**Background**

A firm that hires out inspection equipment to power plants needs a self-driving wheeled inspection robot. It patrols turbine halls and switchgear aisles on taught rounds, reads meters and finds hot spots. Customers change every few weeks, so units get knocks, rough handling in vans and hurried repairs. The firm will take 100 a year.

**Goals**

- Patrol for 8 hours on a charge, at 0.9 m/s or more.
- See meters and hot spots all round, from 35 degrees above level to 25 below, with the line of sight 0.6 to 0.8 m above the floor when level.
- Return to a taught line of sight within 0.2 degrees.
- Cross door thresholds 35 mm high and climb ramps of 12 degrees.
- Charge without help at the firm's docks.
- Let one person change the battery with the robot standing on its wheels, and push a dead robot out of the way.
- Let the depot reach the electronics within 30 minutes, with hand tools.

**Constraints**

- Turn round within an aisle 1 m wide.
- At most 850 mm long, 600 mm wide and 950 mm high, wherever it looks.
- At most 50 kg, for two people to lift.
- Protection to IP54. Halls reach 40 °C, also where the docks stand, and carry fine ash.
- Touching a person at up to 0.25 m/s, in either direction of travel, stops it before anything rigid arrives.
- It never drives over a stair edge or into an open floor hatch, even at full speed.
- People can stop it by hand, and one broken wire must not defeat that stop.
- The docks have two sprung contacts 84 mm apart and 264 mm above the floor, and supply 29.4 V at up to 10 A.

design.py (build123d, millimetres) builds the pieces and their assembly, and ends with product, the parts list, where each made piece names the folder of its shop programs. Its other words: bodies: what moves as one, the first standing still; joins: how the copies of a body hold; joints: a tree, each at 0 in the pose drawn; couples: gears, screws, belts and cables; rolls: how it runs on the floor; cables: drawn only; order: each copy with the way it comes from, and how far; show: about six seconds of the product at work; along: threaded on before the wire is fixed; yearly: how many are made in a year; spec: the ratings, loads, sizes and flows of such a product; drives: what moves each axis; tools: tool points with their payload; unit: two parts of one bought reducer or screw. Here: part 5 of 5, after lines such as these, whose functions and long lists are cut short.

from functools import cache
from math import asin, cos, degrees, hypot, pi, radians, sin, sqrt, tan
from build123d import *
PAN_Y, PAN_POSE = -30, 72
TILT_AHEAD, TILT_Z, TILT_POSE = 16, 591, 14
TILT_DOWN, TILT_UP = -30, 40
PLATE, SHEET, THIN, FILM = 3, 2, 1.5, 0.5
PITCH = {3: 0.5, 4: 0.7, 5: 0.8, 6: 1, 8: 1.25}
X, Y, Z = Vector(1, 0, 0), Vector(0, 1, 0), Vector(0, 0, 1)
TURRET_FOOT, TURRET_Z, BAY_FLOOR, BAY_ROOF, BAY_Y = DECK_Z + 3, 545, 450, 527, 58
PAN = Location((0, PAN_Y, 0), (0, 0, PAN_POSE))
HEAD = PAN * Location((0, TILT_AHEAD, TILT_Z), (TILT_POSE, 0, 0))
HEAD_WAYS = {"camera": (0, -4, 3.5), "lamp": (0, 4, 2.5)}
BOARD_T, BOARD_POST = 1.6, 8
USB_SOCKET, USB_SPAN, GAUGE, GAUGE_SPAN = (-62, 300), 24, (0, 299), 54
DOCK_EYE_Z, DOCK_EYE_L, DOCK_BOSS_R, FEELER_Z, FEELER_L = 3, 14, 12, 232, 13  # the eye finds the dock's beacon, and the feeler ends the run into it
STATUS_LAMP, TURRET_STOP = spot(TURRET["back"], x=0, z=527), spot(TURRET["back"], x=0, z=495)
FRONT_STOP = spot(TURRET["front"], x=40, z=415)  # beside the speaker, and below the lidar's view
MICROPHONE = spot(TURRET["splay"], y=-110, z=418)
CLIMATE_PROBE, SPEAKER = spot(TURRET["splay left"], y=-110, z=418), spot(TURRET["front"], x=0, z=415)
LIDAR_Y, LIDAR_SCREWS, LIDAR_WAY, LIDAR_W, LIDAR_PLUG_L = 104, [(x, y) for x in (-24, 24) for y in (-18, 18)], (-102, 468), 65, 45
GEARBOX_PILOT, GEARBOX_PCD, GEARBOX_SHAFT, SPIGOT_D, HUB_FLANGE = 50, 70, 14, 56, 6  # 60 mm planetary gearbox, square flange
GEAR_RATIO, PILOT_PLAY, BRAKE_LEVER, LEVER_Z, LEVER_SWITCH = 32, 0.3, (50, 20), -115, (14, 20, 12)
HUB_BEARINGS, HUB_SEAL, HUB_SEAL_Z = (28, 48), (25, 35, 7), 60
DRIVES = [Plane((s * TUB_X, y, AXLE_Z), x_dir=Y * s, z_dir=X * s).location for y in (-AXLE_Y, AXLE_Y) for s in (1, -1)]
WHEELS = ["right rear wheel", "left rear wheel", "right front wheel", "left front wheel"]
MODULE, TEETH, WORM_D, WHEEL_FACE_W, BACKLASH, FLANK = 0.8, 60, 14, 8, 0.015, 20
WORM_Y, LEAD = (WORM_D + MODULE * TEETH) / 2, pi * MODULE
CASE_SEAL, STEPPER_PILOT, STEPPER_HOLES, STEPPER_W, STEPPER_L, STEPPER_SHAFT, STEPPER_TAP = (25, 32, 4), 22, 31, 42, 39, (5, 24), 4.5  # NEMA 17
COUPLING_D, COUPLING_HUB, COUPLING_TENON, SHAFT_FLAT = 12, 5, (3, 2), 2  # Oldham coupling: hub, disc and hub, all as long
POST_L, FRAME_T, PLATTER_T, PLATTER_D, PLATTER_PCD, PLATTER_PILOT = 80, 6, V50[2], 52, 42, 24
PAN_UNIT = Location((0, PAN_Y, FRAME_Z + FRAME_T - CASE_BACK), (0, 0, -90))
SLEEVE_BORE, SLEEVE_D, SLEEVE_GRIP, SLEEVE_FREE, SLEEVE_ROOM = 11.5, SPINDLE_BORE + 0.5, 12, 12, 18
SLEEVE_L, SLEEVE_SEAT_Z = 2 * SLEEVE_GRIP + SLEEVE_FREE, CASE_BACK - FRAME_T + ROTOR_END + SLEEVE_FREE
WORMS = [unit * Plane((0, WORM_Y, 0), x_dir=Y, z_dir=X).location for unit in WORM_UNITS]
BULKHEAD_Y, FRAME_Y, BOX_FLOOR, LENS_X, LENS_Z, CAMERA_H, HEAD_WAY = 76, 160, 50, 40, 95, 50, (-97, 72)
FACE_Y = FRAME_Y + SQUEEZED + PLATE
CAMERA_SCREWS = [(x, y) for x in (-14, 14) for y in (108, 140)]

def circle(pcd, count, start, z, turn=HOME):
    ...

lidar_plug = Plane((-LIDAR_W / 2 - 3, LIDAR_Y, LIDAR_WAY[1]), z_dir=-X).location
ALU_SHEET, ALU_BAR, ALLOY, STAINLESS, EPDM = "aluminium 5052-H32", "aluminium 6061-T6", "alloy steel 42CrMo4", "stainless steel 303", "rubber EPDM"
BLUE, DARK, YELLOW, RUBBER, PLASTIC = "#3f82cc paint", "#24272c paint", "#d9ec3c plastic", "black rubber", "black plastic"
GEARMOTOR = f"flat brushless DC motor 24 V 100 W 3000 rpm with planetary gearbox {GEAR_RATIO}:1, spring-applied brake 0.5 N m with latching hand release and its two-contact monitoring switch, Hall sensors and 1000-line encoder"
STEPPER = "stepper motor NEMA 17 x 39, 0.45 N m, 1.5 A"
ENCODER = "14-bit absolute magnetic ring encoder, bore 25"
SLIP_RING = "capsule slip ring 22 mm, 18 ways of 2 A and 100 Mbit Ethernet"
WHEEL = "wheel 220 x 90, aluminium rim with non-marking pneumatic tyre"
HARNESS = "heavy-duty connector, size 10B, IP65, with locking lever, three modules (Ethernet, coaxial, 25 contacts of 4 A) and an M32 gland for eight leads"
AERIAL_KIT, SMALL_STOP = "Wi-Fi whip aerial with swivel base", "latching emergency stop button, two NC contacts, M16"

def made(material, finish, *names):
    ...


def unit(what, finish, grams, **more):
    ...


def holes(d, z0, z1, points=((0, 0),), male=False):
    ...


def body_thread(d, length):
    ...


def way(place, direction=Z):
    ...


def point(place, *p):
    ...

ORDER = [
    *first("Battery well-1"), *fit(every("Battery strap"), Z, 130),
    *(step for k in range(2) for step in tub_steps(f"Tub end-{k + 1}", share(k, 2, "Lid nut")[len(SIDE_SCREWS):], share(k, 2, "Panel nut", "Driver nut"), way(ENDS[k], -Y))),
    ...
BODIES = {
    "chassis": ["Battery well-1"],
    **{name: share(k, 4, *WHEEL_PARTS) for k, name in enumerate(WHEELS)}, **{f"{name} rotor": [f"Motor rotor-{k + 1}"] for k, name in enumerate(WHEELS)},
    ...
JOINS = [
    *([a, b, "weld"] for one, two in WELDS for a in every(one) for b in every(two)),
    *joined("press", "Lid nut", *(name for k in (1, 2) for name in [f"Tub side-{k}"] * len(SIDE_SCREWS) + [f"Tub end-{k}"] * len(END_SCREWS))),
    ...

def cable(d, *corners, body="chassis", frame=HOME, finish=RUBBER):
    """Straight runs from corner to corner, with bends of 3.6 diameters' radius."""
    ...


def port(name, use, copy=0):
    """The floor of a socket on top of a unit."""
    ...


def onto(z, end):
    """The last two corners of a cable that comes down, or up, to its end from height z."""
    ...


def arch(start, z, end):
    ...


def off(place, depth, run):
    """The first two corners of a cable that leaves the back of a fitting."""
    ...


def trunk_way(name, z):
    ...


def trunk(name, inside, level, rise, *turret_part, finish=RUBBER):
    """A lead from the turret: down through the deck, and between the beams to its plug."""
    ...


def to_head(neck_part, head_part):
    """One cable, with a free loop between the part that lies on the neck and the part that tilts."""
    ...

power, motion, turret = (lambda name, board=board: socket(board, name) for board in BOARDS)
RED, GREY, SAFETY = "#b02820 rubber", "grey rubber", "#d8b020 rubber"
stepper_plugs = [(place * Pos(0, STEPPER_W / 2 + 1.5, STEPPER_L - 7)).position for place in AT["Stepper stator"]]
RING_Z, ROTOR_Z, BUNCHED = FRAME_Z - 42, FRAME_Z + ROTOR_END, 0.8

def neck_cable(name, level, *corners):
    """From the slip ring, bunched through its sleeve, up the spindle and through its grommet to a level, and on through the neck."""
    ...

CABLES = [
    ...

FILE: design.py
    *trunk("lidar", port("Ethernet switch", "lidar"), 312, 342, (lidar_plug * Pos(Z=LIDAR_PLUG_L)).position, (LIDAR_WAY[0], LIDAR_Y, LIDAR_WAY[1]),
           (LIDAR_WAY[0], 14, LIDAR_WAY[1]), (LIDAR_WAY[0], 14, 412), trunk_way("lidar", 407), finish=GREY),
    *trunk("speaker", port("Computer", "speaker"), 297, 350, *off(SPEAKER.location, 14, 20), (-27, 20, 390), trunk_way("speaker", 390)),
    cable(3, *arch(turret("slip ring"), 397, (-5, -29, RING_Z))),
    cable(4, *arch(stepper_plugs[0], 524, (89, -99, 524))[:3], *arch((89, -99, 524), 424, turret("pan motor"))[1:]),
    cable(3, (-26, PAN_Y, 537), (-90, PAN_Y, 537), *arch((-90, PAN_Y, 537), 418, turret("pan encoder"))[1:]),
    cable(2.5, *off(STATUS_LAMP.location, 13, 12), (-30, -112, 510), (-30, -138, 470), *arch((-30, -138, 470), 428, turret("lamp"))[1:]),
    cable(2.5, *off(MICROPHONE.location, 16, 14), *onto(398, turret("microphone"))),
    cable(2.5, *off(CLIMATE_PROBE.location, 16, 14), *onto(409, turret("climate"))),
    cable(3, *off(FRONT_STOP.location, 18, 16), (40, 142, 387), *onto(387, (TURRET_STOP.location * Pos(3, -7, -14)).position), finish=SAFETY),
    neck_cable("motor", 578, (6, -28, 572), (-16, -71.5, 587), (-16, -71.5, TILT_Z + WORM_Y), (PAN.inverse() * Pos(stepper_plugs[1])).position),
    neck_cable("encoder", 573, (-14, -33, 569), (-16.5, -34, TILT_Z), (-16.5, -10, TILT_Z)),
    to_head(neck_cable("camera", 573, (-46, -56, 571), (-43, -56, 599)),
            cable(3.5, (-35, -18.1, 14.8), (-55, -1.1, -1.2), (-95, -1.1, -1.2), *((HEAD_WAY[0], y, HEAD_WAY[1] + HEAD_WAYS["camera"][1]) for y in (45, 104)),
                  (HEAD_WAY[0], 128, 97), (-65, 128, 97), body="head", frame=HEAD)),
    to_head(neck_cable("lamp", 572, (-31, -61, 583), (-39, -61, 603)),
            cable(2.5, (-35, -15.7, 17.4), (-55, 1.3, 1.4), (-91, 1.3, 1.4), *((HEAD_WAY[0], y, HEAD_WAY[1] + HEAD_WAYS["lamp"][1]) for y in (42, 96)),
                  (HEAD_WAY[0], 96, 127), (0, 96, 127), (0, 96, LENS_Z), (0, FACE_Y - 20, LENS_Z), body="head", frame=HEAD)),
    cable(3, (-15, 125, 105), (18, 125, 105), body="head", frame=HEAD)]
product = {
    "name": "Wheeled power-plant inspection robot",
    "yearly": 100,
    "pieces": {
        **made(ALU_SHEET, DARK, "Tub side", "Tub end", "Battery well", "Gusset", "Body bracket", "Battery hatch", "Battery strap", "Drop arm", "Bumper stay", "Bumper beam",
               "Lid", "Rear stay", "Front stay", "Neck base", "Face plate"),
        **made(ALU_SHEET, BLUE, "Deck beam", "Rear panel", "Front panel", "Fascia", "Deck", "Recess", "Right side", "Left side", "Right corner", "Left corner",
               "Right fender", "Left fender", "Right wing", "Left wing", "Turret wall", "Turret top", "Turret front", "Turret flange", "Lidar bay", "Right neck cover",
               "Left neck cover", "Hood", "Right hood corner", "Left hood corner", "Bulkhead", "Face frame"),
        **made("acetal (POM)", PLASTIC, "Charge block"),
        **made("copper", "nickel", "Charge contact"),
        **made("foam", RUBBER, "Hatch gasket", "Lid gasket", "Panel gasket", "Charge gasket", "Face gasket", "Battery pad", "Strap pad", "Turret gasket"),
        **made(ALU_SHEET, "anodised aluminium", "Tray"),
        **made("FR4", "green", "Power board", "Motion board", "Pan-tilt board"),
        **made(ALU_BAR, "anodised aluminium", "Hub housing", "Hub cap"),
        **made(ALLOY, "blackened steel", "Axle", "Stop bush"),
        **made("steel C45", "blackened steel", "Axle spacer", "Spindle spacer"),
        **made("steel C45", "zinc steel", "Wheel hub"),
        **made(ALU_BAR, BLUE, "Button bezel"),
        **made("PET", YELLOW, "Shoulder strip", "Skirt strip", "Lip strip", "Fascia strip", "Hood strip", "Nape strip"),
        **made(ALU_BAR, "aluminium", "Frame plate", "Tray rail"),
        **made(ALU_BAR, "black anodised aluminium", "Gear case", "Motor mount", "Spindle nose", "Head arm", "Window bezel"),
        **made(STAINLESS, "stainless steel", "Pan spindle", "Tilt shaft"),
        **made(ALU_SHEET, "black anodised aluminium", "Camera cradle"),
        **made(ALU_BAR, DARK, "Pivot cap"),
        "Lid nut": {"bought": "CLINCH M4"},
        "Panel nut": {"bought": "CLINCH M4"},
        "Driver nut": {"bought": "CLINCH M4"},
        "Socket nut": {"bought": "CLINCH M4"},
        "Hatch nut": {"bought": "CLINCH M4"},
        "Unit nut": {"bought": "CLINCH M4"},
        "Flange nut": {"bought": "CLINCH M4"},
        "Flange screw": {"bought": "ISO7380 M4x10"},
        "Post shim": unit("shim pack 5.3 x 12, 0 to 4 thick in steps of 0.2", "stainless steel", 1.4),
        "Harness socket": unit(HARNESS, "grey paint", 110),
        "Harness plug": unit(HARNESS, "grey paint", 190),
        "Socket screw": {"bought": "ISO4762 M4x10"},
        "Hatch screw": {"bought": "ISO7380 M4x10"},
        "Gasket stop": unit("spacer ring 4.3 x 7 x 2", "stainless steel", 0.4),
        "Lid screw": {"bought": "ISO7380 M4x10"},
        "Beam nut": {"bought": "CLINCH M5"},
        "Bracket washer": unit("heavy washer DIN 7349 M5", "zinc steel", 2.4),
        "Bracket screw": {"bought": "ISO4762 M5x12"},
        "Post nut": {"bought": "ISO7040 M5"},
        "Deck nut": {"bought": "CLINCH M5"},
        "Deck screw": {"bought": "ISO7380 M5x8"},
        "Vent": unit("membrane vent M12", PLASTIC, 3, threads=body_thread(12, 10)),
        "Vent membrane": unit("self-adhesive ePTFE vent membrane 32 x 10, IP67", PLASTIC, 0.1),
        "Trunk grommet": unit("split cable grommet 34 x 2, seven ways", RUBBER, 6, material=EPDM),
        "Motor grommet": unit("split cable grommet 20 x 3, four ways", RUBBER, 2, material=EPDM),
        "Lidar grommet": unit("split cable grommet 20 x 2, one way", RUBBER, 2, material=EPDM),
        "Head grommet": unit("split cable grommet 20 x 3, two ways", RUBBER, 2, material=EPDM),
        "Drop grommet": unit("split cable grommet 12 x 3, one way", RUBBER, 1, material=EPDM),
        "Bumper grommet": unit("split cable grommet 12 x 2, one way", RUBBER, 1, material=EPDM),
        "Panel screw": {"bought": "ISO7380 M4x10"},
        "Fascia stud": {"bought": "STUD M4x12"},
        "Fascia washer": unit("sealing washer 4 x 9 x 1.2", RUBBER, 0.1, material=EPDM),
        "Fascia nut": {"bought": "ISO10511 M4"},
        "Bumper stud": {"bought": "STUD M5x15"},
        "Bumper nut": {"bought": "ISO7040 M5"},
        "Main switch": unit("rotary battery isolator switch 48 V 100 A, M22", PLASTIC, 80, threads=body_thread(22, 14)),
        "Stop button": unit("latching emergency stop button, two NC contacts, M22", "#e0303a plastic", 45, threads=body_thread(22, 14)),
        "Start button": unit("push button 24 V 2 A, M16", "stainless steel", 18, threads=body_thread(16, 12)),
        "Network socket": unit("M12 Ethernet socket with cap", PLASTIC, 14, threads=body_thread(12, 12)),
        "USB socket": unit("USB-C panel socket with flap", PLASTIC, 8, threads=holes(3, 0, 4.5, [(-USB_SPAN / 2, 0), (USB_SPAN / 2, 0)])),
        "Charge gauge": unit("battery gauge 24 V 0.2 W with LED bar, for seven Li-ion cells", "white plastic", 12, threads=holes(3, 0, 4.5, [(-GAUGE_SPAN / 2, 0), (GAUGE_SPAN / 2, 0)])),
        "Fitting screw": {"bought": "ISO7380 M3x6"},
        "Charge screw": {"bought": "ISO7380 M4x10"},
        "Contact ring": {"bought": "ORING 6x1.5"},
        "Contact bush": unit("insulating spacer 5.3 x 12 x 5", PLASTIC, 0.5, material="PA6"),
        "Contact nut": {"bought": "ISO4032 M5"},
        "Ring terminal": unit("ring terminal M5, 2.5 mm2", "tin", 0.4),
        "Terminal nut": {"bought": "ISO4035 M5"},
        "Dock eye": unit("infrared docking receiver 3.3 V, M8, with face seal", "dark grey plastic", 4, threads=body_thread(8, DOCK_EYE_L)),
        "Dock feeler": unit("spring-rod limit switch, M8, IP67", "#a8453c plastic", 9, threads=body_thread(8, FEELER_L)),
        "Blanking plug": unit("blanking plug M8", PLASTIC, 1, threads=body_thread(8, FEELER_L)),
        "Feeler washer": unit("sealing washer 8 x 13 x 1.2", RUBBER, 0.1, material=EPDM),
        "Feeler nut": {"bought": "ISO4035 M8"},
        "Shoulder screw": {"bought": "ISO7380 M4x10"},
        "Shoulder nut": {"bought": "ISO10511 M4"},
        "Drop sensor": unit("laser time-of-flight drop sensor 24 V, M12, switches at a taught distance, NPN open-collector output", PLASTIC, 20, threads=body_thread(12, 20)),
        "Servo driver": unit("dual servo driver 24 V, 2 x 15 A, CAN, safe torque off, soft start, two regulated brake outputs with holding-current reduction, input 18 to 36 V", "black paint", 380),
        "Driver screw": {"bought": "ISO4762 M4x8"},

        "Battery": unit("Li-ion (NMC) battery 25.9 V 40 Ah with BMS protection and CAN, 50 A fuse, 15 A charge fuse, thermistor and one polarised socket", "#2b3a4a plastic", 6000),
        "Battery plug": unit("polarised hybrid plug 2+4, touch-proof: two contacts of 60 A, four of 15 A", "#c0281e plastic", 45, material="PA6"),
        "Rail dowel": {"bought": "ISO2338 4x12"},
        "Mount screw": {"bought": "ISO7380 M4x10"},
        "Computer": unit("fanless computer 24 V 20 W, input 9 to 36 V, conduction-cooled through its base, with a 3.3 V UART port", "black paint", 700),
        "Radio": unit("Wi-Fi client radio 24 V 4 W with two outside aerials, input 9 to 36 V", "grey paint", 180),
        "Ethernet switch": unit("six-port Ethernet switch 24 V 3 W with two passive PoE ports, input 9 to 36 V", "dark grey paint", 130),
        "Converter": unit("DC-DC converter 24 V to 12 V 5 A, input 18 to 36 V", "aluminium", 160),
        "Contactor": unit("DC contactor 80 A with mirror contact, coil 24 V with suppressor", PLASTIC, 160),
        "Safety relay": unit("two-channel safety relay 24 V with stop, bumper and lever inputs, monitored reset, feedback loop and three signal contacts", "#d8b020 plastic", 130),
        "Fuse block": unit("distribution block 80 A with minus bar and a 7.5 A blade fuse", PLASTIC, 60),
        "Charge diode": unit("ideal-diode module 40 V 20 A with 15 A fuse", PLASTIC, 30),
        "Unit screw": {"bought": "ISO4762 M4x8"},
        "Board post": unit("hex spacer M3 x 8, male-female", "brass", 1.2, threads=holes(3, 0, -5, male=True) + holes(3, BOARD_POST, BOARD_POST - 6)),
        "Board screw": {"bought": "ISO4762 M3x6"},
        "Gearbox": unit(GEARMOTOR, "steel", 380, threads=holes(5, -PLATE, -PLATE - 8, [tuple(p.position)[:2] for p in circle(GEARBOX_PCD, 4, 45, 0)])),
        "Gearbox output": unit(GEARMOTOR, "steel", 330),
        "Motor stator": unit(GEARMOTOR, "black paint", 360),
        "Motor rotor": unit(GEARMOTOR, "steel", 170),
        "Motor brake": unit(GEARMOTOR, "black paint", 170),
        "Motor encoder": unit(GEARMOTOR, PLASTIC, 30),
        "Hub screw": {"bought": "ISO4762 M5x16"},
        "Hub bearing inner": {"bought": "BEARING 6003"},
        "Hub bearing outer": {"bought": "BEARING 6003"},
        "Hub circlip": unit("circlip DIN 472 35 x 1.5", "blackened steel", 4, material="spring steel", flexible=True),
        "Hub seal": unit("shaft lip seal 25 x 35 x 7", RUBBER, 6, material="rubber NBR"),
        "Axle key": unit("parallel key DIN 6885 A 5 x 5 x 18", "steel", 3),
        "Axle washer": {"bought": "ISO7089 M12"},
        "Axle nut": {"bought": "ISO7040 M12"},
        "Rim": unit(WHEEL, "#1c1c1e paint", 500, material="aluminium A356"),
        "Tyre": unit(WHEEL, "#6a6662 rubber", 620, material="rubber NR"),
        "Wheel bolt": {"bought": "ISO4762 M6x16"},
        "Hub cap screw": {"bought": "ISO7380 M5x16"},
        "Ultrasonic sensor": unit("ultrasonic range sensor 5 V, M18", PLASTIC, 18, threads=body_thread(18, 14)),
        "Lamp": unit("white LED lamp 24 V 2 W, M18", "white plastic", 16, threads=body_thread(18, 14)),
        "Aerial base": unit(AERIAL_KIT, "stainless steel", 22, threads=holes(6, -1, -9, male=True)),
        "Aerial whip": unit(AERIAL_KIT, PLASTIC, 10),
        "Aerial nut": {"bought": "ISO4035 M6"},
        "Turret screw": {"bought": "ISO7380 M5x10"},
        "Status lamp": unit("status lamp 24 V 0.5 W, LED, M16", "white plastic", 12, threads=body_thread(16, 12)),
        "Turret stop button": unit(SMALL_STOP, "white plastic", 14, threads=body_thread(16, 14)),
        "Turret stop knob": unit(SMALL_STOP, "#c0281e plastic", 2),
        "Microphone": unit("panel microphone 5 V, M12", PLASTIC, 8, threads=body_thread(12, 12)),
        "Speaker": unit("panel loudspeaker 8 ohm 2 W, M22", PLASTIC, 30, threads=body_thread(22, 12)),
        "Climate probe": unit("temperature and humidity probe 3.3 V, M12", PLASTIC, 10, threads=body_thread(12, 12)),
        "Bumper": unit("self-adhesive foam safety bumper with contact strip, 524 x 40 x 61, switches in 6 mm, 40 mm of travel", RUBBER, 300, material="foam"),
        "Lidar": unit("3D lidar scanner 12 V 6.5 W with IMU", "#25282c plastic", 265, threads=holes(3, 0, 6, LIDAR_SCREWS) + [
            {"male": True, "d": 12, "pitch": 1, "from": [-LIDAR_W / 2 - 1, 0, LIDAR_WAY[1] - BAY_FLOOR], "to": [-LIDAR_W / 2 - 10, 0, LIDAR_WAY[1] - BAY_FLOOR]}]),
        "Lidar screw": {"bought": "ISO7380 M3x6"},
        "Lidar plug": unit("M12 cable plug, power and Ethernet, IP67", PLASTIC, 15, threads=holes(12, 0, 8)),
        "Nut M22": unit("panel nut M22 x 1", "nickel", 5, threads=holes(22, 0, 3)),
        "Nut M18": unit("panel nut M18 x 1", "nickel", 4, threads=holes(18, 0, 3)),
        "Nut M16": unit("panel nut M16 x 1", "nickel", 3, threads=holes(16, 0, 3)),
        "Nut M12": unit("panel nut M12 x 1", "nickel", 2, threads=holes(12, 0, 3)),
        "Frame post": unit("aluminium hex spacer M5 x 80, male-female", "aluminium", 19, threads=holes(5, 0, -15, male=True) + holes(5, POST_L, POST_L - 10)),
        "Case screw": {"bought": "ISO4762 M5x14"},
        "Slip ring": unit(SLIP_RING, PLASTIC, 35),
        "Slip ring rotor": unit(SLIP_RING, PLASTIC, 10),
        "Slip ring sleeve": unit(f"rubber sleeve {SLEEVE_BORE} x {SLEEVE_D} x {SLEEVE_L}, 55 Shore A", RUBBER, 3.6, material="rubber NBR"),
        "Slip ring screw": {"bought": "ISO4762 M3x8"},
        "Nose screw": {"bought": "ISO4762 M4x12"},
        "Nose washer": unit("conical spring washer DIN 6796 M4", "blackened steel", 0.4),
        "Jack screw": {"bought": "ISO4026 M5x10"},
        "Jack plug": unit("blind grommet 12 x 2", RUBBER, 1, material=EPDM),
        "Spindle grommet": unit("split cable grommet for a 15 mm bore, four ways", RUBBER, 2, material=EPDM),
        "Spindle bearing inner": {"bought": "BEARING 6805"},
        "Spindle bearing outer": {"bought": "BEARING 6805"},
        "Spindle shim": unit("bearing shim 33 x 37, 0.1 to 0.8 thick in steps of 0.025", "steel", 0.5),
        "Nose circlip": unit("snap ring for bores SB 37, without lugs", "blackened steel", 3, material="spring steel", flexible=True),
        "Slip clutch": unit("tolerance ring 25 x 27 x 8, slips at 8 N m", "stainless steel", 1.5),
        "Worm shim": unit("bearing shim 16 x 19, 0.1 to 0.5 thick", "steel", 0.2),
        "Wheel circlip": unit("circlip DIN 471 25 x 1.2", "blackened steel", 2, material="spring steel", flexible=True),
        "Case seal": unit("shaft lip seal 25 x 32 x 4", RUBBER, 3, material="rubber NBR"),
        "Worm": unit(f"worm shaft of a matched set, module {MODULE}, one start, case-hardened, flanks and journals ground", "steel", 36, material="case-hardening steel 16MnCr5"),
        "Worm wheel": unit(f"throated worm wheel of a matched set, module {MODULE}, {TEETH} teeth, 5 N m, with finished bore", "bronze", 120, material="phosphor bronze"),
        "Worm bearing inner": {"bought": "BEARING 698"},
        "Worm bearing outer": {"bought": "BEARING 698"},
        "Stepper stator": unit(STEPPER, "black paint", 210, threads=holes(3, 0, STEPPER_TAP, [(i * STEPPER_HOLES / 2, k * STEPPER_HOLES / 2) for i in (-1, 1) for k in (-1, 1)])),
        "Stepper rotor": unit(STEPPER, "steel", 70),
        "Stepper screw": {"bought": "ISO4762 M3x20"},
        "Motor mount screw": {"bought": "ISO4762 M4x20"},
        "Coupling hub": unit("Oldham coupling hub 12 mm, bore 5, 0.5 N m", "aluminium", 1.4,
                             threads=[{"male": False, "d": 3, "pitch": PITCH[3], "from": [COUPLING_D / 2, 0, COUPLING_HUB / 2], "to": [STEPPER_SHAFT[0] / 2, 0, COUPLING_HUB / 2]}]),
        "Coupling disc": unit("Oldham coupling disc 12 mm, bored through, 0.5 N m", PLASTIC, 0.5, material="acetal (POM)"),
        "Worm set screw": {"bought": "ISO4026 M3x4"},
        "Grease plug": {"bought": "ISO4026 M5x6"},
        "Ring encoder": unit(ENCODER, PLASTIC, 30),
        "Encoder ring": unit(ENCODER, "steel", 22),
        "Encoder screw": {"bought": "ISO4762 M3x12"},
        "Pan seal": unit("V-ring seal V-50A", RUBBER, 5, material="rubber NBR"),
        "Platter screw": {"bought": "ISO10642 M4x10"},
        "Foot screw": {"bought": "ISO4762 M4x12"},
        "Neck screw": {"bought": "ISO7380 M4x6"},
        "Tilt seal": unit("V-ring seal V-25A", RUBBER, 2, material="rubber NBR"),
        "Tilt buffer": unit("rubber sleeve 8 x 10 x 12", RUBBER, 0.4, material="rubber NBR"),
        "Stop screw": {"bought": "ISO4762 M5x30"},
        "Arm key": unit("parallel key DIN 6885 A 4 x 4 x 8", "steel", 1),
        "Arm set screw": {"bought": "ISO4026 M4x6"},
        "Arm dowel": {"bought": "ISO2338 4x16"},
        "Hood screw": {"bought": "ISO4762 M4x12"},
        "Zoom camera": unit("network zoom camera block 2 MP 18x, 12 V 5 W, with thermal input", "black paint", 260, threads=holes(3, 0, 6, CAMERA_SCREWS)),
        "Thermal camera": unit("thermal camera module 384 x 288, 12 V 2 W", "black paint", 140, threads=holes(3, 0, 6, CAMERA_SCREWS)),
        "Camera screw": {"bought": "ISO7380 M3x8"},
        "Face stop": unit("spacer ring 3.2 x 6 x 2", "stainless steel", 0.3),
        "Face screw": {"bought": "ISO7380 M3x8"},
        "Bezel screw": unit("button-head sealing screw M3 x 8, O-ring under its head", "stainless steel", 0.6, threads=holes(3, 0, -8, male=True)),
        "Window ring": {"bought": "ORING 34x1.5"},
        "Glass window": unit("coated glass window 38 x 2", "clear", 6, material="glass"),
        "Germanium window": unit("coated germanium window 38 x 2", "#3a3550 glass", 12, material="glass"),
        "Pivot screw": {"bought": "ISO7380 M3x6"},
    },
    "bodies": BODIES,
    "joins": JOINS,
    "joints": [
        *({"name": name + part, "type": "hinge", "on": "chassis", "moves": name + part, "at": point(place, 0, 0, z), "axis": [-1, 0, 0]}
          for name, place in zip(WHEELS, DRIVES) for part, z in (("", sum(HUB_BEARINGS) / 2 + 5), (" rotor", -84))),
        {"name": "pan", "type": "hinge", "on": "chassis", "moves": "neck", "at": point(PAN_UNIT, 0, 0, 29), "axis": [0, 0, 1]},
        # The hood's long tail sets the upper end; the whole range is clear of the turret at every heading
        {"name": "tilt", "type": "hinge", "on": "neck", "moves": "head", "at": point(HEAD, 0, 0, 0), "axis": way(HEAD, X),
         "range": [TILT_DOWN - TILT_POSE, TILT_UP - TILT_POSE]},
        *({"name": name, "type": "hinge", "on": carrier, "moves": name, "at": point(place, 0, 0, 0), "axis": way(place)}
          for name, carrier, place in zip(("pan worm", "tilt worm"), ("chassis", "neck"), WORMS))],
    "couples": [
        *({"follows": f"{name} rotor", "drive": name, "ratio": GEAR_RATIO, "between": [f"Motor rotor-{k + 1}", f"Gearbox output-{k + 1}"], "unit": True} for k, name in enumerate(WHEELS)),
        {"follows": "pan worm", "drive": "pan", "ratio": TEETH, "between": ["Worm-1", "Worm wheel-1"]},
        {"follows": "tilt worm", "drive": "tilt", "ratio": -TEETH, "between": ["Worm-2", "Worm wheel-2"]}],
    "drives": [
        *({"joint": name, "by": [f"Motor stator-{k + 1}", f"Motor rotor-{k + 1}"], "rated": 9, "peak": 18, "speed": 560, "brake": True} for k, name in enumerate(WHEELS)),
        {"joint": "pan", "by": ["Stepper stator-1", "Stepper rotor-1"], "rated": 3, "peak": 6, "speed": 60},
        {"joint": "tilt", "by": ["Stepper stator-2", "Stepper rotor-2"], "rated": 4, "peak": 6, "speed": 40}],
    "rolls": {"along": [0, 1, 0], "wheels": [[name, f"Tyre-{k + 1}"] for k, name in enumerate(WHEELS)]},
    "tools": [{"on": "Zoom camera-1", "at": point(HEAD, -LENS_X, FRAME_Y - 1, LENS_Z), "payload_kg": 0}],
    "cables": CABLES,
    "order": ORDER,
    "show": [{"move": {"roll": 500, "pan": -PAN_POSE, "tilt": -TILT_POSE}, "seconds": 1.8}, {"move": {"pan": -160, "tilt": -40}, "seconds": 1.5}, {"move": {"tilt": 24}, "seconds": 1.4},
             {"light": True, "seconds": 0.4}, {"move": {"roll": 0, "pan": 0, "tilt": 0}, "seconds": 2.4}],
    "spec": {"grams": 40000, "size": [524, 743, 780], "ip": 54, "volts": 25.9, "watts": 104, "run_hours": 8},
}
